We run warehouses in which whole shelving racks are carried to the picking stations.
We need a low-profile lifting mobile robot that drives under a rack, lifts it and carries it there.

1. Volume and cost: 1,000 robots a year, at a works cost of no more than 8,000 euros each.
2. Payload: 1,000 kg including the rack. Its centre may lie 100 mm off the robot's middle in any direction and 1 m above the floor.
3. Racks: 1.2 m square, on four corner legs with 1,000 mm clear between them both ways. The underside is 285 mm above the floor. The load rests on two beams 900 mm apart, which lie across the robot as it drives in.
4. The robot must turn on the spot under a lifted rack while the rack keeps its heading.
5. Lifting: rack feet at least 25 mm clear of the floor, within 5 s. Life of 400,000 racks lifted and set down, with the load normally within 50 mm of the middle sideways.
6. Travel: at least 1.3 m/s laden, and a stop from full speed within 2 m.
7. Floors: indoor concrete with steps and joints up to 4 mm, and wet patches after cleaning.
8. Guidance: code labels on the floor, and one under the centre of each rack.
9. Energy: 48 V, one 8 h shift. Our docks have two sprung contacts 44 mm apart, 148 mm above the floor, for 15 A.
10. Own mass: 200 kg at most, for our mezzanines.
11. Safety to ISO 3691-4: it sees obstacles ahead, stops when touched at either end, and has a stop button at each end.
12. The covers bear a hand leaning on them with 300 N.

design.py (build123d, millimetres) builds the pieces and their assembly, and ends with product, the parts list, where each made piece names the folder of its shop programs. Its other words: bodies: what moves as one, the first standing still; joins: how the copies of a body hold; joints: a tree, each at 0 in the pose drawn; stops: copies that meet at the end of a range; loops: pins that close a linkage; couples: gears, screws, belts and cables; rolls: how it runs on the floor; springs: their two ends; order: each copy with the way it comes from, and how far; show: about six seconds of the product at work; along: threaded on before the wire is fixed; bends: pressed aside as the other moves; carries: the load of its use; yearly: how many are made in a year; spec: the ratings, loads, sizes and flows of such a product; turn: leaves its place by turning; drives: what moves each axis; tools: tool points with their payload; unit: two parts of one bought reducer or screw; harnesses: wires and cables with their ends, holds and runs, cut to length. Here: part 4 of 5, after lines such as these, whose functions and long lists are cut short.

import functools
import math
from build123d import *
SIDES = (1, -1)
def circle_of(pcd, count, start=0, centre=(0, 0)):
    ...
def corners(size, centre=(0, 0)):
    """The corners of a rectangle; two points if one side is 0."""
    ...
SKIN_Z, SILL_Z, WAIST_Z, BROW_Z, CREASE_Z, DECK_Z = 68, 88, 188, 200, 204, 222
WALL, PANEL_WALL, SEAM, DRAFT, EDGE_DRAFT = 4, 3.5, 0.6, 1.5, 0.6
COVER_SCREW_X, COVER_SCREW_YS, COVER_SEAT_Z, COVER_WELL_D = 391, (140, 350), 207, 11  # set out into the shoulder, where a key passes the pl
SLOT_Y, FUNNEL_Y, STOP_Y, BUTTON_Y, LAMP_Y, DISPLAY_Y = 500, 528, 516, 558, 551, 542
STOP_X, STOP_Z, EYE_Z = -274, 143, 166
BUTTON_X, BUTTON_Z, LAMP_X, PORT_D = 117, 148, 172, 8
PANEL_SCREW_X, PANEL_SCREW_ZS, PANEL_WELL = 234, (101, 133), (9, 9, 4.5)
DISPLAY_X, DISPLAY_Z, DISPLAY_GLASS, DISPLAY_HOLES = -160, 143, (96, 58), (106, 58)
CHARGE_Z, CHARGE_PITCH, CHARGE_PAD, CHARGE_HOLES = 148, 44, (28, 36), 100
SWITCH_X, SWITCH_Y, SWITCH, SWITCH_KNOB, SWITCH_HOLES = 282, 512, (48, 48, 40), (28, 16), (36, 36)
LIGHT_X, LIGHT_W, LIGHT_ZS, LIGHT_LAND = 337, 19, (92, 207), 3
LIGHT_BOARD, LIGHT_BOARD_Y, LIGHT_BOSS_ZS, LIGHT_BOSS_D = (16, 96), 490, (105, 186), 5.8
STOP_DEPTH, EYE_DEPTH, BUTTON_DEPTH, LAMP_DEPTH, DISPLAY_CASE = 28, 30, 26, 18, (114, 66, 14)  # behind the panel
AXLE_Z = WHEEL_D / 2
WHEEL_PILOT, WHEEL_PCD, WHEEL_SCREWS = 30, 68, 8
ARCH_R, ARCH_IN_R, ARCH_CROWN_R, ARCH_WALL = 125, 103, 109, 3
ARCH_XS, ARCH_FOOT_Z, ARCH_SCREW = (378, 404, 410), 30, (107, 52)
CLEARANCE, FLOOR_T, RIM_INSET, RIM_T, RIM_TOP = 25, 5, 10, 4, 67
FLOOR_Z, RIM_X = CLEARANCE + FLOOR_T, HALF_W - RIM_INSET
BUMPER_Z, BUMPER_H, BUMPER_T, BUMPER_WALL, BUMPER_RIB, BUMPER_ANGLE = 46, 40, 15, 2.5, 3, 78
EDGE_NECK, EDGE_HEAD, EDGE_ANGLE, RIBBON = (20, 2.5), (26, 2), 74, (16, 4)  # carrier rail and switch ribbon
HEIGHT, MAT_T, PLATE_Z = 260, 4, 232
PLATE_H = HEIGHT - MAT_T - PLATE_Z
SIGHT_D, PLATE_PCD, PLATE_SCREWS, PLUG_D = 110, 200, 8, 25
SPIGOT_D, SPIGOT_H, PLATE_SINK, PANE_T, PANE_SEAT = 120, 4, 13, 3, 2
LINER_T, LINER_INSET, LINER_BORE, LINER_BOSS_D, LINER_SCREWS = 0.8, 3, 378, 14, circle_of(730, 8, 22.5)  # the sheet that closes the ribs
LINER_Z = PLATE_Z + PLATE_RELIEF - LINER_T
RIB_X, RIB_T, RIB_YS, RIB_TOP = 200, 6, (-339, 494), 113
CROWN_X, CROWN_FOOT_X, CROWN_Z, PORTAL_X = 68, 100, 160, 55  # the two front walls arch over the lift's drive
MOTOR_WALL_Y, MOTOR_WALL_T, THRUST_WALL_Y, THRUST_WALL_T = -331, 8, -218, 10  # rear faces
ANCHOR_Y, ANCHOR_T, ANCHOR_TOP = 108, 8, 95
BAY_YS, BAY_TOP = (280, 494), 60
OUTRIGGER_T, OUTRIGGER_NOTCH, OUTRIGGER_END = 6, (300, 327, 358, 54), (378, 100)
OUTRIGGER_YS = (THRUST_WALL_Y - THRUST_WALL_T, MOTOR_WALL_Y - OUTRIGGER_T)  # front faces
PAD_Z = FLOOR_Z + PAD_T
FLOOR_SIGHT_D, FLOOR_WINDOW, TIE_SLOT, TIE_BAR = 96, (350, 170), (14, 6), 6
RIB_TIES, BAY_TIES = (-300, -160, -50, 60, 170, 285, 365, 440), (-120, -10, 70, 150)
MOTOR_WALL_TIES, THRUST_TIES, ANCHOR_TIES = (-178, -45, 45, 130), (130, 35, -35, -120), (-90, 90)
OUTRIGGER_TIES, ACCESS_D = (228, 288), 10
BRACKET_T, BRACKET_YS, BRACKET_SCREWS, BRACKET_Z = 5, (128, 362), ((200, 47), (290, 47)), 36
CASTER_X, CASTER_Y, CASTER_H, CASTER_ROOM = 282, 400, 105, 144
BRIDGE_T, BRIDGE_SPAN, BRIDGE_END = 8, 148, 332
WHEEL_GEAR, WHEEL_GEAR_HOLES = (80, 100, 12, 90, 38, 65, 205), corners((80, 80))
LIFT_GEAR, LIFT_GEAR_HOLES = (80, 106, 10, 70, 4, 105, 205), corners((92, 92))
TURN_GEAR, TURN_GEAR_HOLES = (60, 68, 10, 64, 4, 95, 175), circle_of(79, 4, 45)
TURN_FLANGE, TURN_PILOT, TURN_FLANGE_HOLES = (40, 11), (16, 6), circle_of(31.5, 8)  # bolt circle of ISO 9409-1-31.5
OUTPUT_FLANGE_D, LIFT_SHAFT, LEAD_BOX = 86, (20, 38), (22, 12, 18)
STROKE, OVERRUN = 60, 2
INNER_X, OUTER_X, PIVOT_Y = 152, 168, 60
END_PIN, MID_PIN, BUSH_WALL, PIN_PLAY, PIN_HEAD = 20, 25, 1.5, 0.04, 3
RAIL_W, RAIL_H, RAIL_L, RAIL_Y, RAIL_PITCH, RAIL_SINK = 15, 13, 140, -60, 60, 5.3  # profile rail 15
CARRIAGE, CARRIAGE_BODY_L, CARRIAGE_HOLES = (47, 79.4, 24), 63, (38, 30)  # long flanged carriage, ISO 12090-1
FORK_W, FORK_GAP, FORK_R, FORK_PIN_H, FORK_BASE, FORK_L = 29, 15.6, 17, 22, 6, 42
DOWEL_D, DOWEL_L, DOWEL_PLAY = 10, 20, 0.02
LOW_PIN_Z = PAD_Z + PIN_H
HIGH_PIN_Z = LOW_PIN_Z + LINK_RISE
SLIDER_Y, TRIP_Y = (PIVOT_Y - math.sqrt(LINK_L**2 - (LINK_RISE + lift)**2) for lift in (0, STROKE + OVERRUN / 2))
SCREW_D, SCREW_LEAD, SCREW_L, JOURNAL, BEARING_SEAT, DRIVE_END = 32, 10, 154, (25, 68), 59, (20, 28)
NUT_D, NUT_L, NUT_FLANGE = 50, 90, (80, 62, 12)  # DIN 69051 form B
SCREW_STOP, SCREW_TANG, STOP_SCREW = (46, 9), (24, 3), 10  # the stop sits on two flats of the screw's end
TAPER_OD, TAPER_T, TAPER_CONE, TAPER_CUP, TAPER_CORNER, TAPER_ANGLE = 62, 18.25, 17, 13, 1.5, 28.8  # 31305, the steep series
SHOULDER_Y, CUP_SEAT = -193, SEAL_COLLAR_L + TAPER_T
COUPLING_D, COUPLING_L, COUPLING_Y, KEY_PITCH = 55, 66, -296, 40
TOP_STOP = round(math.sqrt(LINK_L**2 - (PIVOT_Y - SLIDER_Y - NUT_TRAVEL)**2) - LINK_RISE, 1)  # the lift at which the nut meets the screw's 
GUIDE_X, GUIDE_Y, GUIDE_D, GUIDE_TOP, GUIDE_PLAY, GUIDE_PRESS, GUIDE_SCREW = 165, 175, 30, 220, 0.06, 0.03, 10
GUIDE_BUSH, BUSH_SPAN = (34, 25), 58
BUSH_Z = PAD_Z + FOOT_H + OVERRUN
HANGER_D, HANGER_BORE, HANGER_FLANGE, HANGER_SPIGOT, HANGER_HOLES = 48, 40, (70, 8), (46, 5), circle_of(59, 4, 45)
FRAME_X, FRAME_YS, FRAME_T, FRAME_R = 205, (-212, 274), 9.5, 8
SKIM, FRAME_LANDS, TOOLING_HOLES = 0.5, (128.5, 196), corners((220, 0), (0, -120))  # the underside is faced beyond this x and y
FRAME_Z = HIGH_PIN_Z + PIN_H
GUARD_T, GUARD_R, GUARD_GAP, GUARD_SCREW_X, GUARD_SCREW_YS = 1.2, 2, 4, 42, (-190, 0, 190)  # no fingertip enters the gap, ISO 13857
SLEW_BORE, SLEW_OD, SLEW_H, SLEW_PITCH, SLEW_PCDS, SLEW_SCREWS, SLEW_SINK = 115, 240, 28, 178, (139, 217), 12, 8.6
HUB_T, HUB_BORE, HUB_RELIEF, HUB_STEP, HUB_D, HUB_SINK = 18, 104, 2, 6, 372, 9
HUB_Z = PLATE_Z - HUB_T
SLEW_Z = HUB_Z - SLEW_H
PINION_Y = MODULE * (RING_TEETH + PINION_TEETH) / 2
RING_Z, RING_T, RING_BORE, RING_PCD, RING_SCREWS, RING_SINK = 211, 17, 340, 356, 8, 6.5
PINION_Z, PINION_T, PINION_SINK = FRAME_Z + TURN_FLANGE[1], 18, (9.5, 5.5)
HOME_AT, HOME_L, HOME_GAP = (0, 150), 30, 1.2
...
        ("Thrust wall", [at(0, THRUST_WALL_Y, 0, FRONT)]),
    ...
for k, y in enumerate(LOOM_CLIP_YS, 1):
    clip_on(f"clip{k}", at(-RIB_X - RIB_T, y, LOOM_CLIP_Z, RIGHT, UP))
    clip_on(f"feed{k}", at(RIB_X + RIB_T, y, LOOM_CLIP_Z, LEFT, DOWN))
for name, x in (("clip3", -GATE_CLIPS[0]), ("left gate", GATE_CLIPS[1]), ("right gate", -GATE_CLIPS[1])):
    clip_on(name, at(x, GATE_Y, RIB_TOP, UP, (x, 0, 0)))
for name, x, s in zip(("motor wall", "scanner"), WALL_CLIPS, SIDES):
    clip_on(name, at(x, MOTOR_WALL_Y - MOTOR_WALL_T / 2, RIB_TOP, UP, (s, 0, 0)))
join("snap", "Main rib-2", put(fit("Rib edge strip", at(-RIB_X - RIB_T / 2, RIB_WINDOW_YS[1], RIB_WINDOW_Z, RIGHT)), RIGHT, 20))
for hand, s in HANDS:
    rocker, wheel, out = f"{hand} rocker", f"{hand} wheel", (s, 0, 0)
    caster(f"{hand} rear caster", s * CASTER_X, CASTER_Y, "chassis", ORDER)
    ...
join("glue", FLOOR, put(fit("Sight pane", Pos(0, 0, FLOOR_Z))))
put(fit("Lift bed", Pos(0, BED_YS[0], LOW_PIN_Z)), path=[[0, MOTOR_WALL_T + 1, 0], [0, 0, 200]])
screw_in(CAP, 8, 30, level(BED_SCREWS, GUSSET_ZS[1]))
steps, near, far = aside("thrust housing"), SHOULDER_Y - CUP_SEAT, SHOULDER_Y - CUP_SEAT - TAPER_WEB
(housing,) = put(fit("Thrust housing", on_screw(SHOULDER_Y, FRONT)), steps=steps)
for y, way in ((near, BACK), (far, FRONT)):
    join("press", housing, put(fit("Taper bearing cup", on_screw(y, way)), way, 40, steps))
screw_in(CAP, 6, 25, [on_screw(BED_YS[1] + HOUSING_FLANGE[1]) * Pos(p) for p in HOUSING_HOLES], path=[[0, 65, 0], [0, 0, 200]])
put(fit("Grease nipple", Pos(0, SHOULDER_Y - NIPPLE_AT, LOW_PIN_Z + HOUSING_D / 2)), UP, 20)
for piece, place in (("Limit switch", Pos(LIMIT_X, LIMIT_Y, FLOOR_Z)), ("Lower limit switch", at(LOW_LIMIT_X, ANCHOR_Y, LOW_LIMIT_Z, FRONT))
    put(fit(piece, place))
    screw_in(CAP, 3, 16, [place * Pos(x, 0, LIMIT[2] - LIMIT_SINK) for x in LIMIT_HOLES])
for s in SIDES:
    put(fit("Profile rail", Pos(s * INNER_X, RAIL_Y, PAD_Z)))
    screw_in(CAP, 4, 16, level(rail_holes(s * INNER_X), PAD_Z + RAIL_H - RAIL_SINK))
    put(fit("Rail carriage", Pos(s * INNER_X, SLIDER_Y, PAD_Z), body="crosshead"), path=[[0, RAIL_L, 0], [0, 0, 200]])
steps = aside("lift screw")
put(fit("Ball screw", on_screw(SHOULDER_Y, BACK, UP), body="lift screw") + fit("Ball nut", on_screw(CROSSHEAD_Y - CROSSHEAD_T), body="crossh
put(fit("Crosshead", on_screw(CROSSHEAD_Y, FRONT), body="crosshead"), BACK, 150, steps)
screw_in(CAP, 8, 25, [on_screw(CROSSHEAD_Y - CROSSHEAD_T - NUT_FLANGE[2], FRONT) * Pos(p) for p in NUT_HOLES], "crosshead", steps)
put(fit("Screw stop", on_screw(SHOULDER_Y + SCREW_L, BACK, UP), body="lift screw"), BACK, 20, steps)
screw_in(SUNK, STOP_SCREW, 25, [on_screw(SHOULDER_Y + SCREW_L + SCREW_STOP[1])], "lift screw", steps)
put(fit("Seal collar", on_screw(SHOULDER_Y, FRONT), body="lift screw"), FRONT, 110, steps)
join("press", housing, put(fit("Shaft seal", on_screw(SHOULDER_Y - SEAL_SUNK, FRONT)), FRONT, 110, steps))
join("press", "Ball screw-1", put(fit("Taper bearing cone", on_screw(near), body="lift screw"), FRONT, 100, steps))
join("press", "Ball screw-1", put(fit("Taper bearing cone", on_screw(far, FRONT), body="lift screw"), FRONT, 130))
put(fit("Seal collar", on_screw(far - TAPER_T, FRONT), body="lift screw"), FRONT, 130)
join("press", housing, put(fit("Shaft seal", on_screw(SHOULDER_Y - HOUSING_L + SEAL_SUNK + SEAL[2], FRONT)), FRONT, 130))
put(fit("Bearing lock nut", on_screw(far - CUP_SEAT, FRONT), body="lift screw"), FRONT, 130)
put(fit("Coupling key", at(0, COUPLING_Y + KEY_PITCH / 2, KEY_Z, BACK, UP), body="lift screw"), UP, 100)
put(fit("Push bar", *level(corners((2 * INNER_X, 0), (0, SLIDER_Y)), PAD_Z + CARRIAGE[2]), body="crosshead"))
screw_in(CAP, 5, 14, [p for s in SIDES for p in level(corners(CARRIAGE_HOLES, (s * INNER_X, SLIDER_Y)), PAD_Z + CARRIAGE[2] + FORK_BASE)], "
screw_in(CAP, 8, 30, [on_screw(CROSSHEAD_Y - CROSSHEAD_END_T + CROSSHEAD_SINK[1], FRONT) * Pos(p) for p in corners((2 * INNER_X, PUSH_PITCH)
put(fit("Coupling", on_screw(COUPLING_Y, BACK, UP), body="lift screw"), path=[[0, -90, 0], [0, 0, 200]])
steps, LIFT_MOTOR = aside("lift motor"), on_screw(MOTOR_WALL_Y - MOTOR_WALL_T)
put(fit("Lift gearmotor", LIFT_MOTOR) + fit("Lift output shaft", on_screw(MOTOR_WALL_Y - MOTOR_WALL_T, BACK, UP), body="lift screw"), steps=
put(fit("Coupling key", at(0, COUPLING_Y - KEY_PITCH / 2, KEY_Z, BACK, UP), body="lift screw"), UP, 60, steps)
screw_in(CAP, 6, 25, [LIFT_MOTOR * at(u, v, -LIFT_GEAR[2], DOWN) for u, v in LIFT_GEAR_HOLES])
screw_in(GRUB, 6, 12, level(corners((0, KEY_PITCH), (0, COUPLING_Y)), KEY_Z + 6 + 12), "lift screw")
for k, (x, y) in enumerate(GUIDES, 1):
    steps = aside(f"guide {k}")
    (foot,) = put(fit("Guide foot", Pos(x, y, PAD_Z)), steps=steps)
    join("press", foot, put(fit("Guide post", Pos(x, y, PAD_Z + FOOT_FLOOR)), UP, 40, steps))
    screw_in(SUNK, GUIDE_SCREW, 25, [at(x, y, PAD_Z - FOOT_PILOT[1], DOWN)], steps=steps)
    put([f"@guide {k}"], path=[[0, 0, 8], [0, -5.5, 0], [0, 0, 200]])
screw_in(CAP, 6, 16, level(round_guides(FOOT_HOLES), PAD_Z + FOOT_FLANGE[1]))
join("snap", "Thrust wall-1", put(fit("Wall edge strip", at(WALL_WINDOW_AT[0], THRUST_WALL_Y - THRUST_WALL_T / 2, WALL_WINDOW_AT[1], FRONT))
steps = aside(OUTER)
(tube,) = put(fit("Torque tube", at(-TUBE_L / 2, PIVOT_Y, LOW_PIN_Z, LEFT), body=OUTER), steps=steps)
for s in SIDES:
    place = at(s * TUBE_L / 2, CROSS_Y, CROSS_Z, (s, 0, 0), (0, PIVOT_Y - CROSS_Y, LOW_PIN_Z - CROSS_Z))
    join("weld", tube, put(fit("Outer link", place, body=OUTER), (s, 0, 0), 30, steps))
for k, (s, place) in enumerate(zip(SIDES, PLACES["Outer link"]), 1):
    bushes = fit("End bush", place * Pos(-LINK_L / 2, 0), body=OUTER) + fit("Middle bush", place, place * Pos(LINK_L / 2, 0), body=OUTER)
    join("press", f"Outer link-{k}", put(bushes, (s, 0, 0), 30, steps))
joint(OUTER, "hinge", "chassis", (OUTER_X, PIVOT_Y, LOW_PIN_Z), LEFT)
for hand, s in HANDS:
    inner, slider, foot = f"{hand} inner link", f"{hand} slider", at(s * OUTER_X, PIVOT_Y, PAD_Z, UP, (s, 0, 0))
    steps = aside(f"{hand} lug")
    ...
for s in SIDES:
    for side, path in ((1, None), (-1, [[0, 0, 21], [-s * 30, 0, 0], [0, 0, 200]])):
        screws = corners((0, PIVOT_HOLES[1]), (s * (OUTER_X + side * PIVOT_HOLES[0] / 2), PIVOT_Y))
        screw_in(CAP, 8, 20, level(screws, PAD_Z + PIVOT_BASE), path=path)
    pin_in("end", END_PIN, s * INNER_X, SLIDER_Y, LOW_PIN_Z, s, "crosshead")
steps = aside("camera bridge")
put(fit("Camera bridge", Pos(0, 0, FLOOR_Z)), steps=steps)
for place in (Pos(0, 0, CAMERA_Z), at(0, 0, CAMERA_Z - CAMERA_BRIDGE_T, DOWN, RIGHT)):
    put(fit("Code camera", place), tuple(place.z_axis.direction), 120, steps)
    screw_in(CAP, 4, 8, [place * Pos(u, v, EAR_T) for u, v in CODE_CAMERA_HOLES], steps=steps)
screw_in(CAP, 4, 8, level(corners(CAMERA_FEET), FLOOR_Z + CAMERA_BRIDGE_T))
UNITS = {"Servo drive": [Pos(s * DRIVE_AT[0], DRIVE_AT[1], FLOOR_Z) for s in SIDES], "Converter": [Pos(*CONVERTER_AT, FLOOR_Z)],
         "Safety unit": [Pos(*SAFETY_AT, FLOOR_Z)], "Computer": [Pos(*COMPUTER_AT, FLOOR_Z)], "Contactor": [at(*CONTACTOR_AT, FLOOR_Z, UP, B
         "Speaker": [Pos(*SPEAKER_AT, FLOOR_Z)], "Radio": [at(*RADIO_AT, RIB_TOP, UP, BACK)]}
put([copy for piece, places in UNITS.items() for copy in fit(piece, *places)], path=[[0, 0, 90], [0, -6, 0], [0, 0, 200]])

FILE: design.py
screw_in(CAP, 4, 8, level(FLOOR_UNIT_SCREWS, FLOOR_Z + EAR_T) + level(ears(RADIO, RADIO_AT, True), RIB_TOP + EAR_T))
put(fit("Board standoff", *level(BOARD_POSTS, FLOOR_Z)))
put(fit("Control board", Pos(*CONTROL_AT, FLOOR_Z + BOARD_LIFT)) + fit("Power board", Pos(*POWER_AT, FLOOR_Z + BOARD_LIFT)))
BOARD_TOP = FLOOR_Z + BOARD_LIFT + BOARD_T
put(fit("Control hood", Pos(*CONTROL_AT, BOARD_TOP)) + fit("Power hood", Pos(*POWER_AT, BOARD_TOP)))
screw_in(BUTTON, 3, 8, level(BOARD_POSTS, BOARD_TOP + HOOD_WELL[1]))
steps = aside("scanner")
put(fit("Scanner plate", Pos(0, -SCANNER_Y, FLOOR_Z)), steps=steps)
put(fit("Scanner", Pos(0, -SCANNER_Y, FLOOR_Z + SCANNER_PLATE[2])), UP, 30, steps)
screw_in(SUNK, 3, 10, level(corners(SCANNER_HOLES, (0, -SCANNER_Y)), FLOOR_Z, DOWN), steps=steps)
put(["@scanner"])
screw_in(CAP, 5, 8, level(corners(SCANNER_FEET, (0, -SCANNER_Y)), FLOOR_Z + SCANNER_PLATE[2]))
steps = aside("strap")
(strap,) = put(fit("Battery strap", Pos(0, CASTER_Y, RIB_TOP)), steps=steps)
join("glue", strap, put(fit("Strap pad", *level(corners((STRAP_PAD_PITCH, 0), (0, CASTER_Y)), BATTERY_TOP + STRAP_GAP, DOWN)), DOWN, 40, steps))
steps, PACK = aside("battery"), Pos(0, BATTERY_Y, FLOOR_Z + TRAY_T)
put(fit("Battery", PACK), steps=steps)
put(fit("Charge fuse", PACK * CHARGE_FUSE_SEAT), BACK, 30, steps)
screw_in(CAP, 4, 8, [PACK * place * Pos(0, 0, EAR_T) for place in CHARGE_FUSE_SCREWS], steps=steps)
put(["@battery"])
put(["@strap"])
screw_in(BUTTON, 6, 10, level(corners((2 * STRAP_SCREW_X, 0), (0, CASTER_Y)), RIB_TOP + STRAP_T))

# The lift frame is built aside with its turntable, lowered over the posts and pinned to the links
FRAME = "lift frame"
steps = aside(FRAME)
(frame,) = put(fit("Lift frame", Pos(0, 0, FRAME_Z), body=FRAME), steps=steps)
join("weld", frame, put(fit("Bearing cup", Pos(0, 0, SLEW_Z), body=FRAME), UP, 60, steps))
housings = put(fit("Guide housing", *[at(x, y, BUSH_Z, UP, (x, 0, 0)) for x, y in GUIDES], body=FRAME), DOWN, 40, steps)
screw_in(CAP, 5, 16, level(round_guides(HANGER_HOLES), FRAME_Z - HANGER_FLANGE[1], DOWN), FRAME, steps)
for z, way in ((BUSH_Z, DOWN), (BUSH_Z + BUSH_SPAN, UP)):
    for housing, bush in zip(housings, put(fit("Guide bush", *level(GUIDES, z), body=FRAME), way, 100, steps)):
        join("press", housing, [bush])
for hand, s in HANDS:
    slider = f"{hand} slider"
    put(fit("Profile rail", at(s * OUTER_X, RAIL_Y, FRAME_Z, DOWN), body=FRAME), DOWN, 100, steps)
    screw_in(CAP, 4, 16, level(rail_holes(s * OUTER_X), FRAME_Z - RAIL_H + RAIL_SINK, DOWN), FRAME, steps)
    put(fit("Rail carriage", at(s * OUTER_X, SLIDER_Y, FRAME_Z, DOWN), body=slider), steps=steps, path=[[0, RAIL_L, 0], [0, 0, -100]])
    put(fit("Slider fork", at(s * OUTER_X, SLIDER_Y, FRAME_Z - CARRIAGE[2], DOWN), body=slider), DOWN, 100, steps)
    screw_in(CAP, 5, 14, level(corners(CARRIAGE_HOLES, (s * OUTER_X, SLIDER_Y)), FRAME_Z - CARRIAGE[2] - FORK_BASE, DOWN), slider, steps)
    pivot_block(at(s * INNER_X, PIVOT_Y, FRAME_Z, DOWN), frame, FRAME, steps)
put(fit("Slewing outer ring", Pos(0, 0, SLEW_Z), body=FRAME) + fit("Slewing inner ring", Pos(0, 0, SLEW_Z), body="plate"), UP, 60, steps)
screw_in(CAP, 8, 30, level(circle_of(SLEW_PCDS[1], SLEW_SCREWS), HUB_Z - SLEW_SINK), FRAME, steps)
HOME_Z = HUB_Z + HUB_RELIEF - HEADS["ISO7380"][6][1] - HOME_GAP
put(fit("Home sensor", Pos(*HOME_AT, HOME_Z), body=FRAME), DOWN, 40, steps)
put(fit("Nut M8x1", Pos(*HOME_AT, FRAME_Z - SKIM), body=FRAME), DOWN, 40, steps)
TURN_MOTOR, PINION = Pos(0, PINION_Y, FRAME_Z), Pos(0, PINION_Y, PINION_Z)
put(fit("Turn gearmotor", TURN_MOTOR, body=FRAME) + fit("Turn output flange", TURN_MOTOR, body="pinion"), DOWN, 60, steps)
screw_in(SUNK, 5, 20, [TURN_MOTOR * Pos(u, v, FRAME_T) for u, v in TURN_GEAR_HOLES], FRAME, steps)
clip_on("turn motor", TURN_MOTOR * clip_seat(TURN_GEAR, 1), FRAME, steps)
put(fit("Pinion", PINION, body="pinion"), UP, 40, steps)
screw_in(CAP, 5, 20, [PINION * Pos(u, v, PINION_T - PINION_SINK[1]) for u, v in TURN_FLANGE_HOLES], "pinion", steps)
put(["@lift frame"], UP, 200)
for hand, s in HANDS:
    pin_in("end", END_PIN, s * INNER_X, PIVOT_Y, HIGH_PIN_Z, -s, FRAME)
    pin_in("end", END_PIN, s * OUTER_X, SLIDER_Y, HIGH_PIN_Z, -s, f"{hand} slider")
steps = aside("hub")
put(fit("Plate hub", Pos(0, 0, HUB_Z), body="plate"), steps=steps)
put(fit("Ring gear", Pos(0, 0, RING_Z), body="plate"), DOWN, 40, steps)
screw_in(CAP, 6, 14, level(circle_of(RING_PCD, RING_SCREWS, 180 / RING_SCREWS), PLATE_Z - RING_SINK), "plate", steps)
screw_in(BUTTON, 6, 10, level([HOME_AT], HUB_Z + HUB_RELIEF, DOWN), "plate", steps)
join("glue", "Plate hub-1", put(fit("Sight pane", Pos(0, 0, HUB_Z + PANE_SEAT), body="plate"), UP, 40, steps))
put(["@hub"], UP, 60)
screw_in(CAP, 8, 25, level(circle_of(SLEW_PCDS[0], SLEW_SCREWS), PLATE_Z - HUB_SINK), "plate")

# Guards, brackets and bumpers
for end in ENDS:
    middle = Pos(0, FRAME_MID, 0) * end
    put(fit("Lift guard", middle, body=FRAME), UP, 100)
    screw_in(BUTTON, 4, 8, [middle * Pos(0, 0, FRAME_Z) * place for place in guard_screws(GUARD_T)], FRAME)
    put(fit("Shell bracket", *[end * Pos(0, way * sum(BRACKET_YS) / 2, 0) for way in SIDES]))
    screw_in(BUTTON, 5, 10, [end * at(RIM_X, way * y, z, LEFT) for way in SIDES for y, z in BRACKET_SCREWS])
for end, s in zip(ENDS, SIDES):
    edge, ahead = end * Pos(0, 0, BUMPER_Z), (0, -s, 0)
    (rail,) = put(fit("Bumper rail", edge), ahead, 200)
    screw_in(SUNK, 4, 10, [end * p for p in edge_screws(BUMPER_Z, EDGE_NECK[1] + EDGE_HEAD[1])])
    join("glue", rail, put(fit("Switch ribbon", edge), ahead, 200))
    join("snap", rail, put(fit("Bumper", edge), ahead, 200))

# Shells, end panels, arches and covers
for k, end in enumerate(ENDS, 1):
    steps = aside(f"shell {k}")
    (shell,) = put(fit("Shell", end), steps=steps)
    join("press", shell, put(fit("Cover insert", *[end * p for p in level(COVER_SCREWS, BOSS_TOP)]), UP, 20, steps))
    put([f"@shell {k}"])
    screw_in(BUTTON, 5, 10, [end * p for p in level(LUGS, WAIST_Z)])
    screw_in(BUTTON, 4, 12, [end * p for p in level(SILL_SCREWS, SILL_SEAT_Z + WALL)])


def panel_part(steps, end, pieces, nut, x, y, z):
    """Goes in from outside; its nut goes on behind the panel."""
    place = end * at(x, -y, z, FRONT)
    out = place.z_axis.direction
    put([copy for piece in pieces for copy in fit(piece, place)], tuple(out), 80, steps)
    put(fit(nut, place * Pos(0, 0, -PANEL_WALL)), tuple(-out), 60, steps)


steps = aside("fascia")
put(fit("Fascia", ENDS[0]), steps=steps)
panel_part(steps, ENDS[0], ["Front camera", "Front camera lens"], "Camera nut", 0, FUNNEL_Y, EYE_Z)
panel_part(steps, ENDS[0], ["Stop button body", "Stop button head"], "Nut M16x1", STOP_X, STOP_Y, STOP_Z)
panel_part(steps, ENDS[0], ["Pilot lamp"], "Nut M8x1", LAMP_X, LAMP_Y, BUTTON_Z)
panel_part(steps, ENDS[0], ["Release socket"], "Nut M8x1", -LAMP_X, LAMP_Y, BUTTON_Z)
for hand, s in HANDS:
    panel_part(steps, ENDS[0], ["Push button"], "Nut M16x1", s * BUTTON_X, BUTTON_Y, BUTTON_Z)
    join("glue", "Fascia-1", put(fit(f"{hand.capitalize()} lens", ENDS[0]), FRONT, 80, steps))
    put(fit("Light board", at(s * LIGHT_X, BOARD_T - LIGHT_BOARD_Y, sum(LIGHT_BOSS_ZS) / 2, FRONT)), BACK, 40, steps)
    screw_in(TAPPING, 2.9, 9.5, [at(s * LIGHT_X, BOARD_T - LIGHT_BOARD_Y, z, BACK) for z in LIGHT_BOSS_ZS], steps=steps)
put(["@fascia"], FRONT, 150)
steps, CHARGE = aside("rear panel"), ENDS[1] * at(0, PANEL_WALL - FUNNEL_Y, CHARGE_Z, FRONT)
put(fit("Rear panel", ENDS[1]), steps=steps)
panel_part(steps, ENDS[1], ["Stop button body", "Stop button head"], "Nut M16x1", STOP_X, STOP_Y, STOP_Z)
put(fit("Display", ENDS[1] * at(DISPLAY_X, PANEL_WALL - DISPLAY_Y, DISPLAY_Z, FRONT)) + fit("Charge block", CHARGE * Pos(0, 0, -CHARGE_BLOCK[2])), FRONT, 80, steps)
screw_in(BUTTON, 3, 10, [ENDS[1] * at(x, -DISPLAY_Y, z, FRONT) for x, z in corners(DISPLAY_HOLES, (DISPLAY_X, DISPLAY_Z))], steps=steps)
screw_in(BUTTON, 4, 12, [CHARGE * Pos(x, y, PANEL_WALL) for x, y in corners((CHARGE_HOLES, 0))], steps=steps)
put(fit("Charge contact", *[CHARGE * Pos(p) for p in corners((CHARGE_PITCH, 0))]), BACK, 60, steps)
CHARGE_STUDS = screw_in(CAP, 5, 16, [CHARGE * at(x, y, -CHARGE_BLOCK[2], DOWN) for x, y in CHARGE_SCREWS], steps=steps)
MAIN_SWITCH = ENDS[1] * at(SWITCH_X, PANEL_WALL - SWITCH_Y, STOP_Z, FRONT)
put(fit("Main switch", MAIN_SWITCH), FRONT, 80, steps)
screw_in(BUTTON, 4, 12, [MAIN_SWITCH * Pos(x, y, PANEL_WALL) for x, y in corners(SWITCH_HOLES)], steps=steps)
put(["@rear panel"], BACK, 150)
screw_in(BUTTON, 4, 8, [end * at(s * PANEL_SCREW_X, -SLOT_Y, z, FRONT) for end in ENDS for s in SIDES for z in PANEL_SCREW_ZS])
for end, s in zip(ENDS, SIDES):
    put(fit("Wheel arch", end * at(RIM_X, 0, AXLE_Z, LEFT)), (s, 0, 0), 60)
    screw_in(BUTTON, 4, 8, [end * at(RIM_X + ARCH_WALL, way * ARCH_SCREW[0], ARCH_SCREW[1], LEFT) for way in SIDES])
put(fit("Front cover", ENDS[0]) + fit("Rear cover", ENDS[1]), UP, 80)
screw_in(BUTTON, 5, 12, [end * p for end in ENDS for p in level(COVER_SCREWS, COVER_SEAT_Z)])

# The plate with its liner, and its mat
steps = aside("plate")
(plate,) = put(fit("Lifting plate", Pos(0, 0, PLATE_Z), body="plate"), steps=steps)
join("glue", plate, put(fit("Plate liner", Pos(0, 0, LINER_Z), body="plate"), DOWN, 20, steps))
screw_in(BUTTON, 4, 8, level(LINER_SCREWS, LINER_Z, DOWN), "plate", steps)
put(["@plate"], UP, 40)
screw_in(CAP, 10, 25, level(circle_of(PLATE_PCD, PLATE_SCREWS), PLATE_Z + PLATE_H - PLATE_SINK), "plate")
PLUG_SEATS = level(circle_of(PLATE_PCD, PLATE_SCREWS), HEIGHT - MAT_T)  # the plugs peel off for service
join("glue", plate, put(fit("Top mat", Pos(0, 0, HEIGHT - MAT_T), body="plate") + fit("Mat plug", *PLUG_SEATS, body="plate"), UP, 20))

# Lift and turn axes; parents come before their children
joint("lift", "slide", "chassis", (GUIDE_X, GUIDE_Y, BUSH_Z), UP, FRAME, range=[-OVERRUN, TOP_STOP])
joint("turn", "hinge", FRAME, (0, 0, SLEW_Z + SLEW_H / 2), UP, "plate")
joint("pinion", "hinge", FRAME, (0, PINION_Y, FRAME_Z), UP)
joint("crosshead", "slide", "chassis", (INNER_X, SLIDER_Y, PAD_Z + RAIL_H), BACK)
joint("lift screw", "hinge", "chassis", (0, SHOULDER_Y - TAPER_T, LOW_PIN_Z), BACK)
for hand, s in HANDS:
    joint(f"{hand} slider", "slide", FRAME, (s * OUTER_X, SLIDER_Y, FRAME_Z - RAIL_H), BACK)
JOINTS.sort(key=lambda j: j["on"] != "chassis" and 1 + ("caster" in j["on"]))
STOPS += [{"joint": "lift", "at": -OVERRUN, "between": ["Guide housing-1", "Guide foot-1"]}, {"joint": "lift", "at": TOP_STOP, "between": ["Ball nut-1", "Screw stop-1"]}]


# ======== Wiring
# 48 V, battery, 39 A (93 A for a second): the pack's 60 A fuse, AWG8 silicone (68 A) to the main switch on the rear panel, power board and contactor.
#   Each servo drive has a 30 A fuse and a 6 mm2 feed on a way of its own. Either drive limits its supply current to 30 A, and the controller holds both together to 36 A.
#   The left button on the fascia switches the battery on and off through its management board. Nothing bridges the contactor: the drives limit their own inrush.
#   The left drive works the left wheel and the lift, and reads the limit switches; the right one works the right wheel and the plate, and reads the home sensor.
#   Each motor has three phase wires, and a screened cable for its encoder's supply, clock and data; on lift and turn a fourth, thicker pair feeds the 24 V brake.
# 24 V, converter behind a 5 A fuse, 6 A: the control board fuses it at 5 A and passes it on with CAN to computer (3 A fuse), safety unit (3 A) and each drive's logic and sensors (1 A).
#   The control board works lights and pilot lamp (0.5 A fuse), reset button and speaker. The computer feeds cameras and radio over Ethernet, and the display over USB.
# Stop circuit: both stop buttons (two channels), both bumper ribbons and the scanner's two outputs end at the safety unit, which also feeds the scanner and picks its field.
#   Every stop is of category 1. The SS1 line drops at once, and the drives brake at 0.8 m/s2 into pack and dump resistors: 1.9 s and 1.4 m from full speed, within the 3 m field.
#   After 2.2 s the safety unit opens both STO channels of each drive, the contactor and the brake relays, so the brakes close at standstill. STO and contactor report back before a reset.
#   The four brakes get their 24 V only through these relays, and the drives test them against torque at each start.
#   Each wheel's brake has its own cable to its relay, past the drive. The relay's rest contacts join it to the socket in the fascia, so that 24 V from outside frees the wheels
#   with pack, fuses and drives dead, while lift and plate stay braked. A live safety unit holds STO open while that socket has voltage.
# Charging, 15 A: from the rear contacts through a 20 A fuse on the pack to its charge port, which its management board opens only at the dock.

HARNESSES = []
SOCKETS = {"Servo drive": (DRIVE, DRIVE_SOCKETS), "Converter": (CONVERTER, CONVERTER_SOCKETS), "Safety unit": (SAFETY, SAFETY_SOCKETS),
           "Computer": (COMPUTER, COMPUTER_SOCKETS), "Radio": (RADIO, RADIO_SOCKETS)}
RIB_MID, LOOMED = RIB_X + RIB_T / 2, "@strap"


def harness(name, after, ends, holds, runs, wires=(), cables=()):
    HARNESSES.append({"name": name, "after": after, "ends": ends, "holds": holds, "runs": runs, "wires": list(wires), "cables": list(cables)})


def terminal(copy, by, place, **more):
    return {"on": copy, "by": by, "at": tuple(place.position), "out": tuple(place.z_axis.direction), "row": tuple(place.x_axis.direction), **more}


def socket(unit, name, k=1):
    size, sockets = SOCKETS[unit]
    plug, x, y = sockets[name]
    return terminal(f"{unit}-{k}", plug, UNITS[unit][k - 1] * Pos(x, y, size[2] + SOCKET_H), keyed=f"label {name}")

def battery_port(name):
    plug, _, place = BATTERY_SOCKETS[name]
    return terminal("Battery-1", plug, PLACES["Battery"][0] * place * Pos(0, 0, SOCKET_H))


def on_board(copy, ref):
    return {"board": copy, "ref": ref, "keyed": f"label {ref}"}


def tail(piece, k, by, place, **more):
    return terminal(f"{piece}-{k}", by, PLACES[piece][k - 1] * place, **more)


def motor_leads(piece, sizes, hand):
    return {name: tail(piece, 1, "lead", at(x - LEAD_BOX[0] / 2, y, z, RIGHT, UP)) for name, (x, y, z) in zip(("motor", "encoder"), lead_boxes(sizes, hand))}


def tie(copy, x, y, top, d, along):
    """A bundle of diameter d, tied down on an edge."""
    return {"tie": copy, "at": (x, y, top + d / 2), "along": along}


def rib_tie(s, k, d):
    """Beside a caster bridge the bundle lies on the rib's inner face, tied through slot and window."""
    x, top = (RIB_X - d / 2, RIB_TOP - 22 - d / 2) if abs(RIB_TIES[k] - CASTER_Y) < BRIDGE_SPAN / 2 else (RIB_MID, RIB_TOP)
    return tie(f"Main rib-{1 + (s < 0)}", s * x, RIB_TIES[k], top, d, BACK)


def wall_tie(k, d):
    return tie("Motor wall-1", MOTOR_WALL_TIES[k], MOTOR_WALL_Y - MOTOR_WALL_T / 2, wall_top(MOTOR_WALL_TIES[k]), d, LEFT)


def outrigger_tie(s, d, k=0):
    return tie(f"Outrigger-{1 + (s < 0)}", s * OUTRIGGER_TIES[k], OUTRIGGER_YS[0] + OUTRIGGER_T / 2, RIB_TOP, d, LEFT)


def taped(copy, point, along):
    return {"by": "tape", "on": copy, "at": point, "along": along}


def braid(*via):
    return {"via": list(via), "cover": "braid"}


def pair(plus, a, b, size, amps):
    return [[plus, f"{a}.2", f"{b}.2", f"{size} red silicone", amps], ["GND", f"{a}.1", f"{b}.1", f"{size} black silicone", amps]]


def phases(size, amps):
    return [[net, f"motor.{k}", f"power.{k}", f"{size} {colour} silicone", amps] for k, (net, colour) in enumerate(zip("UVW", ("red", "yellow", "blue")), 1)]


def cable(kind, d, a, b, nets, amps, skip=0):
    colours = ("brown", "white", "blue", "black", "grey", "pink", "red", "green")
    return {"kind": f"{len(nets)}x{kind}", "d": d, "from": a, "to": b, "cores": [[net, str(k + skip), str(k), colours[k - 1], amps] for k, net in enumerate(nets, 1)]}


def bus(a, b, supply, amps):
    return cable("0.5 screened cable", 5.4, a, b, (f"+24V_{supply}", "CANH", "GND", "CANL"), amps)


def stop_cables(k):
    return [cable("0.25 cable", 4.2, "stop", f"stop{k}", [f"STOP{k}_{c}" for c in ("11", "12", "21", "22")], 0.02),
            cable("0.25 cable", 3.4, "edge", f"edge{k}", (f"EDGE{k}_A", f"EDGE{k}_B"), 0.01)]


def stop_ends(k, panel):
    return {"stop": tail("Stop button body", k, "M8 4", at(0, 0, -STOP_DEPTH, DOWN), after=panel, keyed="label stop"),
            "edge": tail("Switch ribbon", k, "M8 4", at(RIBBON_TAIL_X, -RIBBON_TAIL_Y, 0, BACK), after=f"Switch ribbon-{k}", keyed="label edge"),
            f"stop{k}": socket("Safety unit", f"stop{k}"), f"edge{k}": socket("Safety unit", f"edge{k}")}


def sensor(name, first=1):
    return {"kind": "3x0.14 robot cable", "d": 3, "from": name, "to": "io",
            "cores": [[net, str(k + 1), str(k + first), colour, 0.02] for k, (net, colour) in enumerate((("+24V", "brown"), ("GND", "blue"), (name.upper(), "black")))]}


def axis_plugs(name, k):
    return {"power": socket("Servo drive", name, k), "feedback": socket("Servo drive", "e" + name, k)}


WHEEL_FEEDBACK = cable("0.14 screened robot cable, twisted pairs", 5, "encoder", "feedback", ("+5V", "0V", "CLOCK+", "CLOCK-", "DATA+", "DATA-"), 0.15)
FEEDBACK = {**WHEEL_FEEDBACK, "kind": "8x0.14 screened robot cable, twisted pairs",
            "cores": WHEEL_FEEDBACK["cores"] + [["BRAKE+", "7", "7", "red 0.25 mm2", 0.45], ["BRAKE-", "8", "8", "green 0.25 mm2", 0.45]]}
THRUST_FRONT, THRUST_MID, ANCHOR_MID, BAY_MID = OUTRIGGER_YS[0], THRUST_WALL_Y - THRUST_WALL_T / 2, ANCHOR_Y + ANCHOR_T / 2, BAY_YS[1] - RIB_T / 2

STRAP_TOP = BATTERY_TOP + STRAP_GAP + STRAP_T
harness("Battery lead", LOOMED,
        {"battery": battery_port("main"), "board": on_board("Power board-1", "J1"),
         "switch": tail("Main switch", 1, "ferrule", at(-SWITCH[0] / 2, 14, 16 - SWITCH[2], RIGHT, UP), pitch=14, after="@rear panel")},
        {"fork": {"at": (285, 335, 175), "along": LEFT}, **{f"strap{k}": tie("Battery strap-1", x, CASTER_Y, STRAP_TOP, 12.5, LEFT) for k, x in enumerate(STRAP_TIES)}},
        [["battery", 68, "fork"], ["fork", 155, (345, 315, 140), "board"], braid("fork", 135, (240, 385, 200), "strap0", 126, "strap1", 126, "strap2", 126, "strap3"),
         ["strap3", 170, (-222, 430, 200), (-215, 475, 180), "switch"]],
        [["PACK", "battery.2", "switch.1", "AWG8 red silicone", 39], ["+48V", "switch.2", "board.2", "AWG8 red silicone", 39],
         ["GND", "battery.1", "board.1", "AWG8 black silicone", 39]])
harness("Contactor lead", LOOMED, {"board": on_board("Power board-1", "J2"), "poles": tail("Contactor", 1, "ferrule", Pos(0, 0, CONTACTOR[2]), pitch=20)}, {},
        [["board", 150, (262, 270, 140), "poles"]],
        [["+48V", "board.2", "poles.2", "AWG8 red silicone", 36], ["MOTOR", "board.1", "poles.1", "AWG8 orange silicone", 36]])
harness("Left feed", LOOMED, {"board": on_board("Power board-1", "J3"), "drive": socket("Servo drive", "dc", 1)},
        {"clip1": CLIPS["feed1"], "clip2": CLIPS["feed2"], "rib": tie("Main rib-1", RIB_X + RIB_T + 5, RIB_TIES[2], RIB_TOP - 14, 10, BACK)},
        [["board", 170, (285, 215, 122), (235, 205, 105), "clip1"], braid("clip1", 141, "clip2", 82, "rib"), ["rib", 145, (232, -95, 145), "drive"]],
        pair("LEFT", "board", "drive", "6 mm2", 30))
harness("Right feed", LOOMED,
        {"board": on_board("Power board-1", "J4"), "drive": socket("Servo drive", "dc", 2), "safety": socket("Safety unit", "coil"),
         "coil": tail("Contactor", 1, "lead", at(-CONTACTOR[0] / 2, 0, CONTACTOR[2] - 8, RIGHT))},
        {**{f"rib{k}": rib_tie(1, k, 11) for k in (1, 2, 3, 4)}, **{f"wall{k}": tie("Thrust wall-1", x, THRUST_FRONT + 2, wall_top(x), 11, LEFT) for k, x in enumerate(THRUST_TIES)}},
        [["board", 225, (305, 229, 145), (225, 220, 135), "rib4"], ["coil", 95, "rib4"],
         braid("rib4", 111, "rib3", 111, "rib2", 111, "rib1", 110, "wall0", 116, (80, THRUST_FRONT - 4, 158), "wall1", 71, "wall2", 108, (-80, THRUST_FRONT - 4, 158), "wall3"),
         ["wall3", 290, (-205, -228, 152), (-250, -195, 175), (-264, -140, 160), "drive"], ["wall3", 115, (-150, -238, 115), "safety"]],
        [*pair("RIGHT", "board", "drive", "6 mm2", 30),
         *[[net, f"safety.{k}", f"coil.{k}", "AWG22 violet", 0.13] for k, net in enumerate(("COIL+", "COIL-", "MIRROR1", "MIRROR2"), 1)]])
harness("Converter lead", LOOMED, {"board": on_board("Power board-1", "J5"), "converter": socket("Converter", "in")},
        {f"rib{k}": tie("Main rib-1", RIB_X - 2.5, RIB_TIES[k], RIB_TOP - 10, 5, BACK) for k in (1, 2, 3, 4)},
        [["board", 265, (345, 245, 112), (260, 238, 112), (205, 225, 120), "rib4", 111, "rib3", 111, "rib2", 111, "rib1", 150, (192, -223, 120), "converter"]],
        pair("AUX", "board", "converter", "AWG18", 3))
BRAKE_MOUNTS = {"wall": tie("Thrust wall-1", THRUST_TIES[0], THRUST_FRONT - 2.2, RIB_TOP - TIE_BAR, 4.4, LEFT),
                **{f"crown{k}": taped("Thrust wall-1", (x, THRUST_FRONT - 2.2, CROWN_Z - 14), LEFT) for k, x in enumerate((50, -50))}}
for k, (hand, s) in enumerate(HANDS, 1):
    unit, (x, y, z) = f"{hand.capitalize()} wheel gearmotor", lead_boxes(WHEEL_GEAR, s)[1]
    across = [175, (215, -245, 130), "wall", 95, "crown0", 101, "crown1", 100] if s > 0 else [190, (-235, -255, 130), (-195, -265, 145)]
    harness(f"{hand.capitalize()} wheel loom", LOOMED,
            {**motor_leads(unit, WHEEL_GEAR, s), **axis_plugs("ab"[s < 0], k), "brake": tail(unit, 1, "lead", at(x - LEAD_BOX[0] / 2, y, z + 6, RIGHT, UP)),
             "relay": socket("Safety unit", f"{hand} brake")},
            {"neck": CLIPS[f"{hand} motor"], "gate": CLIPS[f"{hand} gate"], "outrigger": outrigger_tie(s, 4.4, 1), **(BRAKE_MOUNTS if s > 0 else {})},
            [["motor", 80, "neck"], ["encoder", 125, "neck"], ["brake", 123, "neck"], braid("neck", 175, "gate"), ["gate", 70, "power"],
             ["gate", 110, (s * 281, -153, 133), "feedback"], ["gate", 150, (s * 305, -160, 122), (s * 312, -205, 118), "outrigger", *across, "relay"]],
            phases("AWG14", 18), [WHEEL_FEEDBACK, cable("0.25 robot cable", 4.2, "brake", "relay", (f"{hand.upper()}_BRAKE+", f"{hand.upper()}_BRAKE-"), 0.45)])
harness("Lift motor lead", LOOMED, {**motor_leads("Lift gearmotor", LIFT_GEAR, -1), **axis_plugs("b", 1)},
        {"fork": {"at": (78, -385, 138), "along": BACK}, "wall": wall_tie(3, 11), "rib": rib_tie(1, 0, 11)},
        [["motor", 75, "fork"], ["encoder", 145, (100, -438, 138), "fork"], braid("fork", 87, "wall", 100, (185, -332, 122), "rib"),
         ["rib", 185, (215, -215, 150), "power"], ["rib", 180, (228, -225, 155), "feedback"]],
        phases("AWG14", 18), [FEEDBACK])
harness("Limit switch lead", LOOMED,
        {**{name: tail(piece, 1, "lead", at(LIMIT[0] / 2, 0, 4, LEFT)) for name, piece in (("down", "Lower limit switch"), ("up", "Limit switch"))}, "io": socket("Servo drive", "io", 1)},
        {"wall": taped("Anchor wall-1", (ANCHOR_TIES[1], ANCHOR_Y - 2, 70), UP), "outrigger": tie("Outrigger-1", OUTRIGGER_TIES[0], OUTRIGGER_YS[0] - 3, RIB_TOP - TIE_BAR, 6, LEFT),
         "bed": taped(FLOOR, (114, 40, FLOOR_Z + 2), BACK), "side": taped(FLOOR, (114, -70, FLOOR_Z + 2), BACK), "floor": taped(FLOOR, (108, -180, FLOOR_Z + 3), BACK)},
        [["down", 115, (88, 104, 150), "wall", 100, (98, 88, 36), "bed", 112, "side", 112, "floor"], ["up", 150, (98, -98, 33), "floor"],
         ["floor", 215, (112, -222, 62), (135, -237, 105), (195, -232, 120), "outrigger", 90, (262, -228, 125), "io"]],
        cables=[sensor("down"), sensor("up", 4)])
harness("Turn motor loom", "@lift frame",
        {**motor_leads("Turn gearmotor", TURN_GEAR, 1), **axis_plugs("a", 2), "home": tail("Home sensor", 1, "lead", at(0, 0, -HOME_L, DOWN)), "io": socket("Servo drive", "io", 2)},
        {"neck": CLIPS["turn motor"], **{f"clip{k}": CLIPS[f"clip{k}"] for k in (1, 2, 3)}},
        [["motor", 57, "neck"], ["encoder", 105, "neck"], braid("neck", 340, (-150, 262, 70), (-RIB_MID, 228, 66), "clip1"),
         ["home", 355, (-30, 160, 115), (-120, 235, 70), (-RIB_MID, 215, 62), "clip1"], braid("clip1", 145, "clip2", 145, (-213, -40, 98), "clip3"),
         ["clip3", 72, "power"], ["clip3", 112, (-230, -165, 135), "feedback"], ["clip3", 135, (-240, -170, 145), "io"]],
        phases("AWG16", 11), [FEEDBACK, sensor("home")])
harness("Signal loom", LOOMED,
        {**{f"pc {name}": socket("Computer", name) for name in ("scanner", "eye", "up", "down", "host", "display")}, **stop_ends(2, "@rear panel"),
         "host": on_board("Control board-1", "J2"), "monitor": on_board("Control board-1", "J6"), "battery": battery_port("can"),
         "scanner": tail("Scanner", 1, "M12 8", SCANNER_SOCKET * Pos(0, 0, SOCKET_H)), "eye": tail("Front camera", 1, "M12 8", at(0, 0, -EYE_DEPTH, DOWN), after="@fascia"),
         **{name: tail("Code camera", k, "M12 8", CODE_SOCKET * Pos(0, 0, SOCKET_H), keyed=f"label {name}") for k, name in enumerate(("up", "down"), 1)},
         "display": tail("Display", 1, "USB-C", at(0, -DISPLAY_CASE[1] / 2, -DISPLAY_CASE[2] / 2, FRONT), after="@rear panel")},
        {"fork": {"at": (-255, 245, 135), "along": LEFT}, **{f"rib{k}": rib_tie(-1, k, d) for k, d in enumerate((13, 15, 15, 15, 17, 9, 14, 12))},
         "anchor": tie("Anchor wall-1", ANCHOR_TIES[0], ANCHOR_MID, ANCHOR_TOP, 10, LEFT), **{f"bay{k}": tie("Bay rib-2", x, BAY_MID, BAY_TOP, 9, LEFT) for k, x in enumerate(BAY_TIES)}},
        [["pc scanner", 120, "fork"], ["pc eye", 125, "fork"], ["pc up", 82, "fork"], ["pc down", 90, "fork"], ["pc host", 69, "fork"], braid("fork", 115, (-212, 225, 128), "rib4"),
         braid("rib4", 111, "rib3", 111, "rib2", 111, "rib1", 145, (-RIB_MID, THRUST_MID, 122), "rib0"), ["rib4", 165, (-188, 118, 112), "anchor"],
         ["anchor", 135, (-22, 106, 145), "up"], ["anchor", 120, (-22, 106, 116), "down"], ["battery", 185, (-228, 290, 155), "rib4"],
         ["rib0", 115, "host"], ["rib0", 130, "monitor"], ["rib0", 320, (-185, -430, 105), (-160, -515, 74), "scanner"], ["rib0", 310, (-160, -390, 150), (-40, -415, 165), "eye"],
         ["rib1", 170, (-165, -222, 140), "stop2"], ["rib1", 145, (-180, -222, 130), "edge2"],
         ["rib4", 120, "rib5", 92, (-193, 322, 112), "rib6", 76, "rib7", 125, (-185, 488, 92), "bay0", 115, "bay1", 85, "bay2", 85, "bay3"], ["rib5", 180, (-240, 262, 150), "pc display"],
         ["bay2", 120, (135, 510, 70), "display"], ["bay3", 185, (192, 484, 118), (222, 442, 140), "stop"], ["bay1", 125, (70, 510, 55), "edge"]],
        cables=[*({"kind": "Cat6 patch cable", "d": 5, "from": f"pc {name}", "to": name, "amps": 0.25} for name in ("scanner", "eye", "up", "down")),
                {"kind": "USB cable", "d": 3.5, "from": "pc display", "to": "display", "amps": 0.3}, bus("host", "pc host", "COMPUTER", 1.8),
                cable("0.14 screened cable", 3.8, "monitor", "battery", ("CANH", "CANL", "GND", "POWER"), 0.05), *stop_cables(2)])
harness("Radio lead", LOOMED, {"computer": socket("Computer", "radio"), "radio": socket("Radio", "lan")}, {}, [["computer", 205, (-325, 328, 198), "radio"]],
        cables=[{"kind": "Cat6 patch cable", "d": 5, "from": "computer", "to": "radio", "amps": 0.15}])
harness("Control loom", LOOMED,
        {**{f"J{k}": on_board("Control board-1", f"J{k}") for k in (1, 3, 4, 5)}, **stop_ends(1, "@fascia"), "converter": socket("Converter", "out"),
         "safety": socket("Safety unit", "link"), "halt": socket("Safety unit", "halt"),
         **{f"{hand} {name}": socket("Servo drive", name, k) for k, (hand, _) in enumerate(HANDS, 1) for name in ("can", "halt")}},
        {"over": CLIPS["motor wall"], "fork": {"at": (-150, -412, 120), "along": BACK}, **{f"wall{k}": wall_tie(k, d) for k, d in enumerate((10, 10, 10))},
         "wall3": tie("Motor wall-1", MOTOR_WALL_TIES[3], MOTOR_WALL_Y + 5, RIB_TOP - TIE_BAR - 2, 10, LEFT), **{hand: outrigger_tie(s, 10) for hand, s in HANDS}},
        [["J3", 83, "over"], ["stop", 185, (-235, -428, 155), (-175, -445, 135), "fork"], ["edge", 155, (-105, -480, 75), "fork"], {"via": ["fork", 76, "over"], "cover": "spiral"},
         ["over", 105, "safety"], ["over", 70, "stop1"], ["over", 67, "edge1"], ["J4", 95, "wall0", 170, (-192, -290, 150), (-195, -245, 145), "right"],
         ["J5", 165, (-112, -358, 135), "wall1"], ["J1", 145, (-84, -358, 135), "wall1"], ["wall1", 91, "wall2", 150, (100, -305, 140), "converter"],
         ["wall2", 110, (88, -324, 140), "wall3", 170, (178, -290, 125), (188, -245, 135), "left"], ["halt", 155, (-115, -295, 150), "wall1"], ["halt", 155, (-128, -305, 150), "wall0"],
         *[[hand, cut, (s * 268, y, z), f"{hand} {name}"] for hand, s in HANDS for name, cut, y, z in (("can", 150, -180, 155), ("halt", 115, -195, 138))]],
        [["+24V>VIN", "converter.1", "J1.1", "AWG18 red", 4], ["GND", "converter.2", "J1.2", "AWG18 black", 4]],
        [bus("J3", "safety", "SAFETY", 2.2), bus("J4", "right can", "RIGHT", 0.2), bus("J5", "left can", "LEFT", 0.2), *stop_cables(1),
         *[cable("0.25 cable", 4.8, "halt", f"{hand} halt", [f"{hand.upper()}_{net}" for net in ("SS1", "STO1", "STO2", "STO_BACK", "AXIS_BRAKE", "0V")], 0.5, 6 * k)
           for k, (hand, _) in enumerate(HANDS)]])
harness("Scanner lead", LOOMED,
        {"scanner": tail("Scanner", 1, "M12 8", FIELD_SOCKET * Pos(0, 0, SOCKET_H), keyed="A coding"), "field": socket("Safety unit", "field"),
         "jack": tail("Release socket", 1, "lead", at(0, 0, -LAMP_DEPTH, DOWN), after="@fascia"), "release": socket("Safety unit", "release")},
        {"wall": CLIPS["scanner"], "fork": {"at": (-110, -426, 122), "along": BACK}},
        [["scanner", 130, (-118, -480, 90), "fork"], ["jack", 150, (-140, -475, 150), "fork"], braid("fork", 95, "wall"), ["wall", 67, "field"], ["wall", 130, (-130, -290, 135), "release"]],
        cables=[cable("0.25 cable", 4.8, "scanner", "field", ("+24V", "OSSD1", "GND", "OSSD2", "FIELD_A", "FIELD_B"), 0.2),
                cable("0.25 cable", 3.4, "jack", "release", ("RELEASE+", "RELEASE-"), 0.9)])
harness("Speaker lead", "Control hood-1", {"board": on_board("Control board-1", "J8"), "speaker": tail("Speaker", 1, "lead", at(-SPEAKER[0] / 2, 20, 20, RIGHT))},
        {"floor": taped(FLOOR, (0, -486, FLOOR_Z + 2), LEFT)}, [{"via": ["board", 110, (-60, -478, 62), "floor", 100, "speaker"], "cover": "twisted"}],
        [[net, f"board.{k}", f"speaker.{k}", "AWG24 grey", 0.4] for k, net in enumerate(("SPK+", "SPK-"), 1)])
harness("Fascia loom", "@fascia",
        {"board": on_board("Control board-1", "J7"), "left": on_board("Light board-1", "J1"), "right": on_board("Light board-2", "J1"),
         "lamp": tail("Pilot lamp", 1, "lead", at(0, 0, -LAMP_DEPTH, DOWN)),
         **{name: tail("Push button", k, "lead", at(0, 0, -BUTTON_DEPTH, DOWN)) for k, name in enumerate(("power", "reset"), 1)}},
        {f"ledge{k}": taped("Fascia-1", (x, -SLOT_Y - 6, 127.5), LEFT) for k, x in enumerate((-190, -70, 80, 195))},
        [["board", 160, (-130, -490, 128), "ledge1"], ["board", 130, (-158, -490, 128), "ledge0"], ["ledge0", 190, (-270, -478, 178), "right"], ["ledge1", 75, "reset"],
         ["ledge1", 155, "ledge2", 120, "ledge3", 170, (270, -478, 165), "left"], ["ledge2", 60, "power"], ["ledge2", 115, "lamp"]],
        [[net, f"board.{k}", end, f"AWG24 {'red' if net == 'LAMPS' else 'black' if net == 'GND' else 'green'}", 0.02] for k, (net, end) in enumerate((
            ("LAMPS", "left.1"), ("LIGHT", "left.2"), ("LAMPS", "right.1"), ("LIGHT", "right.2"), ("LAMPS", "lamp.1"), ("LAMP", "lamp.2"),
            ("POWER", "power.1"), ("GND", "power.2"), ("RESET", "reset.1"), ("GND", "reset.2")), 1)])
CHARGE_RINGS = {name: terminal(CHARGE_STUDS[k], "ring M5", CHARGE * at(*CHARGE_SCREWS[k], -CHARGE_BLOCK[2], BACK, DOWN)) for name, k in (("plus", 0), ("minus", 2))}
FUSE_OUT, FUSE_IN = (tail("Charge fuse", 1, "lead", at(s * CHARGE_FUSE[0] / 2, 0, CHARGE_FUSE[2] - 4, (s, 0, 0))) for s in SIDES)
harness("Charge lead", "@rear panel", {"battery": battery_port("charge"), "fuse": FUSE_IN, "minus": CHARGE_RINGS["minus"]}, {},
        [["battery", 95, (-130, 515, 135), "fuse"], ["battery", 190, (-60, 505, 200), (5, 510, 198), "minus"]],
        [["CHARGE", "battery.2", "fuse.1", "AWG12 red silicone", 15], ["GND", "battery.1", "minus.1", "AWG12 black silicone", 15]])
harness("Contact lead", "@rear panel", {"fuse": FUSE_OUT, "plus": CHARGE_RINGS["plus"]}, {}, [["fuse", 130, (-22, 488, 160), (-22, 495, 195), "plus"]],
        [["DOCK", "fuse.1", "plus.1", "AWG12 red silicone", 15]])


# ======== Pieces

S355, C45, ALLOY, ALUMINIUM = "structural steel S355", "steel C45", "alloy steel 42CrMo4", "aluminium 6061-T6"
POWDER, BLACK, ORANGE, OXIDE = "#1b1b1d paint", "#202023 plastic", "#f2641e paint", "blackened steel"

MADE = {
    (S355, POWDER): ["Floor plate", "Rim", "Main rib", "Motor wall", "Thrust wall", "Anchor wall", "Bay rib", "Gusset", "Outrigger", "Rocker cheek", "Lift pad", "Right lift pad",
                     "Rocker arm", "Rocker boss", "Caster pad", "Stop rib", "Rocker keeper", "Sill post", "Lift frame", "Bearing cup", "Panel bracket", "Shell bracket"],
    ("mild steel S235", POWDER): ["Caster bridge", "Battery strap"],
    ("steel DC01", POWDER): ["Battery tray", "Lift guard", "Scanner plate", "Splash wall", "Caster collar"],
    (S355, OXIDE): ["Outer link", "Torque tube"],
    (C45, OXIDE): ["Pivot block", "Pivot lug", "Slider fork", "Push bar", "Thrust housing", "Guide foot", "Spring seat", "Ring gear"],
    (C45, "ground steel"): ["Rocker pin", "End pin", "Middle pin", "Pivot pin", "Seal collar"],
    (ALLOY, OXIDE): ["Scissor link", "Crosshead", "Screw stop"],
    ("case-hardening steel 16MnCr5", "ground steel"): ["Pinion"],
    ("hardened shaft steel", "ground steel"): ["Guide post"],
    ("cast iron", POWDER): ["Wheel hub"],
    (ALUMINIUM, "black anodised aluminium"): ["Guide housing", "Plate hub"],
    ("aluminium 5052-H32", "black anodised aluminium"): ["Camera bridge"],
    ("aluminium 6063-T6", "aluminium"): ["Bumper rail"],
    ("aluminium A356", POWDER): ["Lifting plate"],
    ("copper", "nickel"): ["Charge contact"],
    ("phenolic laminate", BLACK): ["Charge block"],
    ("ABS", ORANGE): ["Shell"],
    ("PP", "#f2641e plastic"): ["Wheel cap"],
    ("ABS", BLACK): ["Front cover", "Rear cover", "Fascia", "Rear panel", "Wheel arch"],
    ("PC", "#19d455 plastic"): ["Left lens", "Right lens"],
    ("acrylic", "clear"): ["Sight pane"],
    ("TPU", "#242426 plastic"): ["Tyre"],
    ("rubber EPDM", "#2e2e31 rubber"): ["Bumper"],
    ("foam", "#2e2e31 rubber"): ["Strap pad"],
    ("rubber NBR", "#454344 rubber"): ["Top mat", "Mat plug"],
    ("FR4", "green"): ["Control board", "Power board", "Light board"],
    ("ABS V0", BLACK): ["Control hood", "Power hood"],
    (ALUMINIUM, "aluminium"): ["Lift bed"],
    ("aluminium 5052-H32", POWDER): ["Plate liner"],
    ("spring steel", OXIDE): ["Rocker spring"]}


def thread(d, z0, z1, spot=(0, 0), male=False, pitch=None):
    return {"male": male, "d": d, "pitch": pitch or PITCH[d], "from": [*spot, z0], "to": [*spot, z1]}


def tapped(d, z0, z1, spots):
    return [thread(d, z0, z1, spot) for spot in spots]


def seat_threads(*seats):
    return [{**thread(4, 0, 0), "from": tuple(seat.position), "to": tuple((seat * Pos(0, 0, -CLIP_THREAD)).position)} for seat in seats]


def clip_thread(sizes, hand):
    return seat_threads(clip_seat(sizes, hand))


def bought(name, material, finish, grams, threads=None, **more):
    return {"bought": name, "material": material, "finish": finish, "grams": grams, **({"threads": threads} if threads else {}), **more}


ENCODER = "batteryless multi-turn absolute encoder, BiSS-C"
WHEEL_UNIT = f"wheel servo gearmotor 48 V 750 W, right-angle planetary 20:1, 24 V brake, {ENCODER}"
LIFT_UNIT = f"servo gearmotor 48 V 750 W, right-angle planetary 32:1, 24 V brake, {ENCODER}"
TURN_UNIT = f"servo gearmotor 48 V 400 W, right-angle planetary 40:1 with flange output, 24 V brake, {ENCODER}"
CASTER_UNIT = "twin-wheel swivel castor, top plate 100 x 85, 75 x 25 polyurethane, 400 kg"
SCREW_UNIT = f"ball screw and nut 32 x 10 with wipers, thread {SCREW_L} long, 47.1 kN"
RAIL_UNIT = "profile rail and long carriage 15, flanged, with end and side seals, 140 long, 17.2 kN, static 31.9 kN and 296 N m"
TAPER_UNIT = "taper roller bearing 31305, 25 x 62 x 18.25"
SLEW_UNIT = "bolted crossed roller bearing 115 x 240 x 28, static 135 kN"
STOP_UNIT = "emergency stop button 16 mm, 30 mm head, twist release, 2 NC, one-piece body with yellow collar and M8 plug"
EYE_UNIT = "Ethernet camera with ring light, M32 barrel, 24 V 3 W"
BOUGHT = {
    "Left wheel gearmotor": bought(WHEEL_UNIT, "aluminium", "dark grey paint", 5400, tapped(8, 0, -WHEEL_GEAR[2], WHEEL_GEAR_HOLES) + clip_thread(WHEEL_GEAR, 1)),
    "Right wheel gearmotor": bought(WHEEL_UNIT, "aluminium", "dark grey paint", 5400, tapped(8, 0, -WHEEL_GEAR[2], WHEEL_GEAR_HOLES) + clip_thread(WHEEL_GEAR, -1)),
    "Wheel output flange": bought(WHEEL_UNIT, "steel", "bright steel", 1300, tapped(8, OUTPUT_FACE, WHEEL_GEAR[4] + 0.5, circle_of(WHEEL_PCD, WHEEL_SCREWS))),
    "Lift gearmotor": bought(LIFT_UNIT, "aluminium", "dark grey paint", 6200),
    "Lift output shaft": bought(LIFT_UNIT, "steel", "bright steel", 140),
    "Turn gearmotor": bought(TURN_UNIT, "aluminium", "dark grey paint", 3100, tapped(5, 0, -TURN_GEAR[2], TURN_GEAR_HOLES) + clip_thread(TURN_GEAR, 1)),
    "Turn output flange": bought(TURN_UNIT, "steel", "bright steel", 200, tapped(5, TURN_FLANGE[1], 0, TURN_FLANGE_HOLES)),
    "Caster plate": bought(CASTER_UNIT, "steel", "zinc steel", 720),
    "Caster fork": bought(CASTER_UNIT, "steel", "zinc steel", 550),
    "Caster wheel": bought(CASTER_UNIT, "polyurethane on aluminium", "dark grey plastic", 220),
    "Ball screw": bought(SCREW_UNIT, "bearing steel", "bright steel", 1200, [thread(SCREW_D, 0, SCREW_L, male=True, pitch=SCREW_LEAD), thread(STOP_SCREW, SCREW_END, SCREW_END - 22),
                                                                             thread(JOURNAL[0], -JOURNAL[1], -BEARING_SEAT, male=True, pitch=1.5)]),
    "Ball nut": bought(SCREW_UNIT, "bearing steel", "grey steel", 950, [thread(SCREW_D, -NUT_FLANGE[2], NUT_L - NUT_FLANGE[2], pitch=SCREW_LEAD)]),
    "Profile rail": bought(RAIL_UNIT, "bearing steel", "ground steel", 180),
    "Rail carriage": bought(RAIL_UNIT, "bearing steel", "ground steel", 290, tapped(5, CARRIAGE[2], CARRIAGE[2] - 8.9, corners(CARRIAGE_HOLES))),
    "Taper bearing cup": bought(TAPER_UNIT, "bearing steel", "ground steel", 100),
    "Taper bearing cone": bought(TAPER_UNIT, "bearing steel", "ground steel", 160),
    "Slewing outer ring": bought(SLEW_UNIT, "bearing steel", "ground steel", 3971),
    "Slewing inner ring": bought(SLEW_UNIT, "bearing steel", "ground steel", 2829, tapped(8, SLEW_H, 0, circle_of(SLEW_PCDS[0], SLEW_SCREWS))),
    "Bearing lock nut": bought("self-locking bearing nut KM5, M25 x 1.5", "steel", OXIDE, 28, [thread(JOURNAL[0], 0, 7, pitch=1.5)]),
    "Coupling": bought("jaw coupling 55 x 66, keyed steel hubs, bores 20, 64 Shore D spider, 75 N m", "steel", OXIDE, 780,
                       [{**thread(6, 0, 0), "from": [COUPLING_D / 2, 0, s * KEY_PITCH / 2], "to": [DRIVE_END[0] / 2 + 2.8, 0, s * KEY_PITCH / 2]} for s in SIDES]),
    "Coupling key": bought("parallel key DIN 6885 A 6 x 6 x 20", C45, "bright steel", 5),
    "Shaft seal": bought("rotary shaft seal 40 x 62 x 7, type AS, nbr", "rubber", "black rubber", 27.1),
    "Grease nipple": bought("straight cone-head grease nipple M6 x 1", "steel", "zinc steel", 3.1, [thread(6, 0, -5.5, male=True)]),
    "Rocker buffer": bought("rubber buffer 40 x 30, type D, stud M8 cut to 5, 200 N/mm", "rubber", "black rubber", 70, [thread(8, 0, -FLOOR_T, male=True)]),
    "Guide bush": bought("wrapped composite bush 30 x 34 x 25", "mild steel strip with sintered bronze and PTFE lining", "tin-plated steel", 37),
    "Dowel pin": {"bought": f"ISO2338 {DOWEL_D}x{DOWEL_L}"},
    "End bush": bought("wrapped composite bush 20 x 23 x 15", "mild steel strip with sintered bronze and PTFE lining", "tin-plated steel", 11),
    "Middle bush": bought("wrapped composite bush 25 x 28 x 15", "mild steel strip with sintered bronze and PTFE lining", "tin-plated steel", 14),
    "Rocker bush": bought("flanged composite bush 25 x 28 x 21.5, flange 35", "mild steel strip with sintered bronze and PTFE lining", "tin-plated steel", 24),
    "Circlip 20 mm": bought("shaft circlip DIN 471 20 x 1.2, groove 19 x 1.3", "spring steel", OXIDE, 1.3, flexible=True),
    "Circlip 25 mm": bought("shaft circlip DIN 471 25 x 1.2, groove 23.9 x 1.3", "spring steel", OXIDE, 1.9, flexible=True),
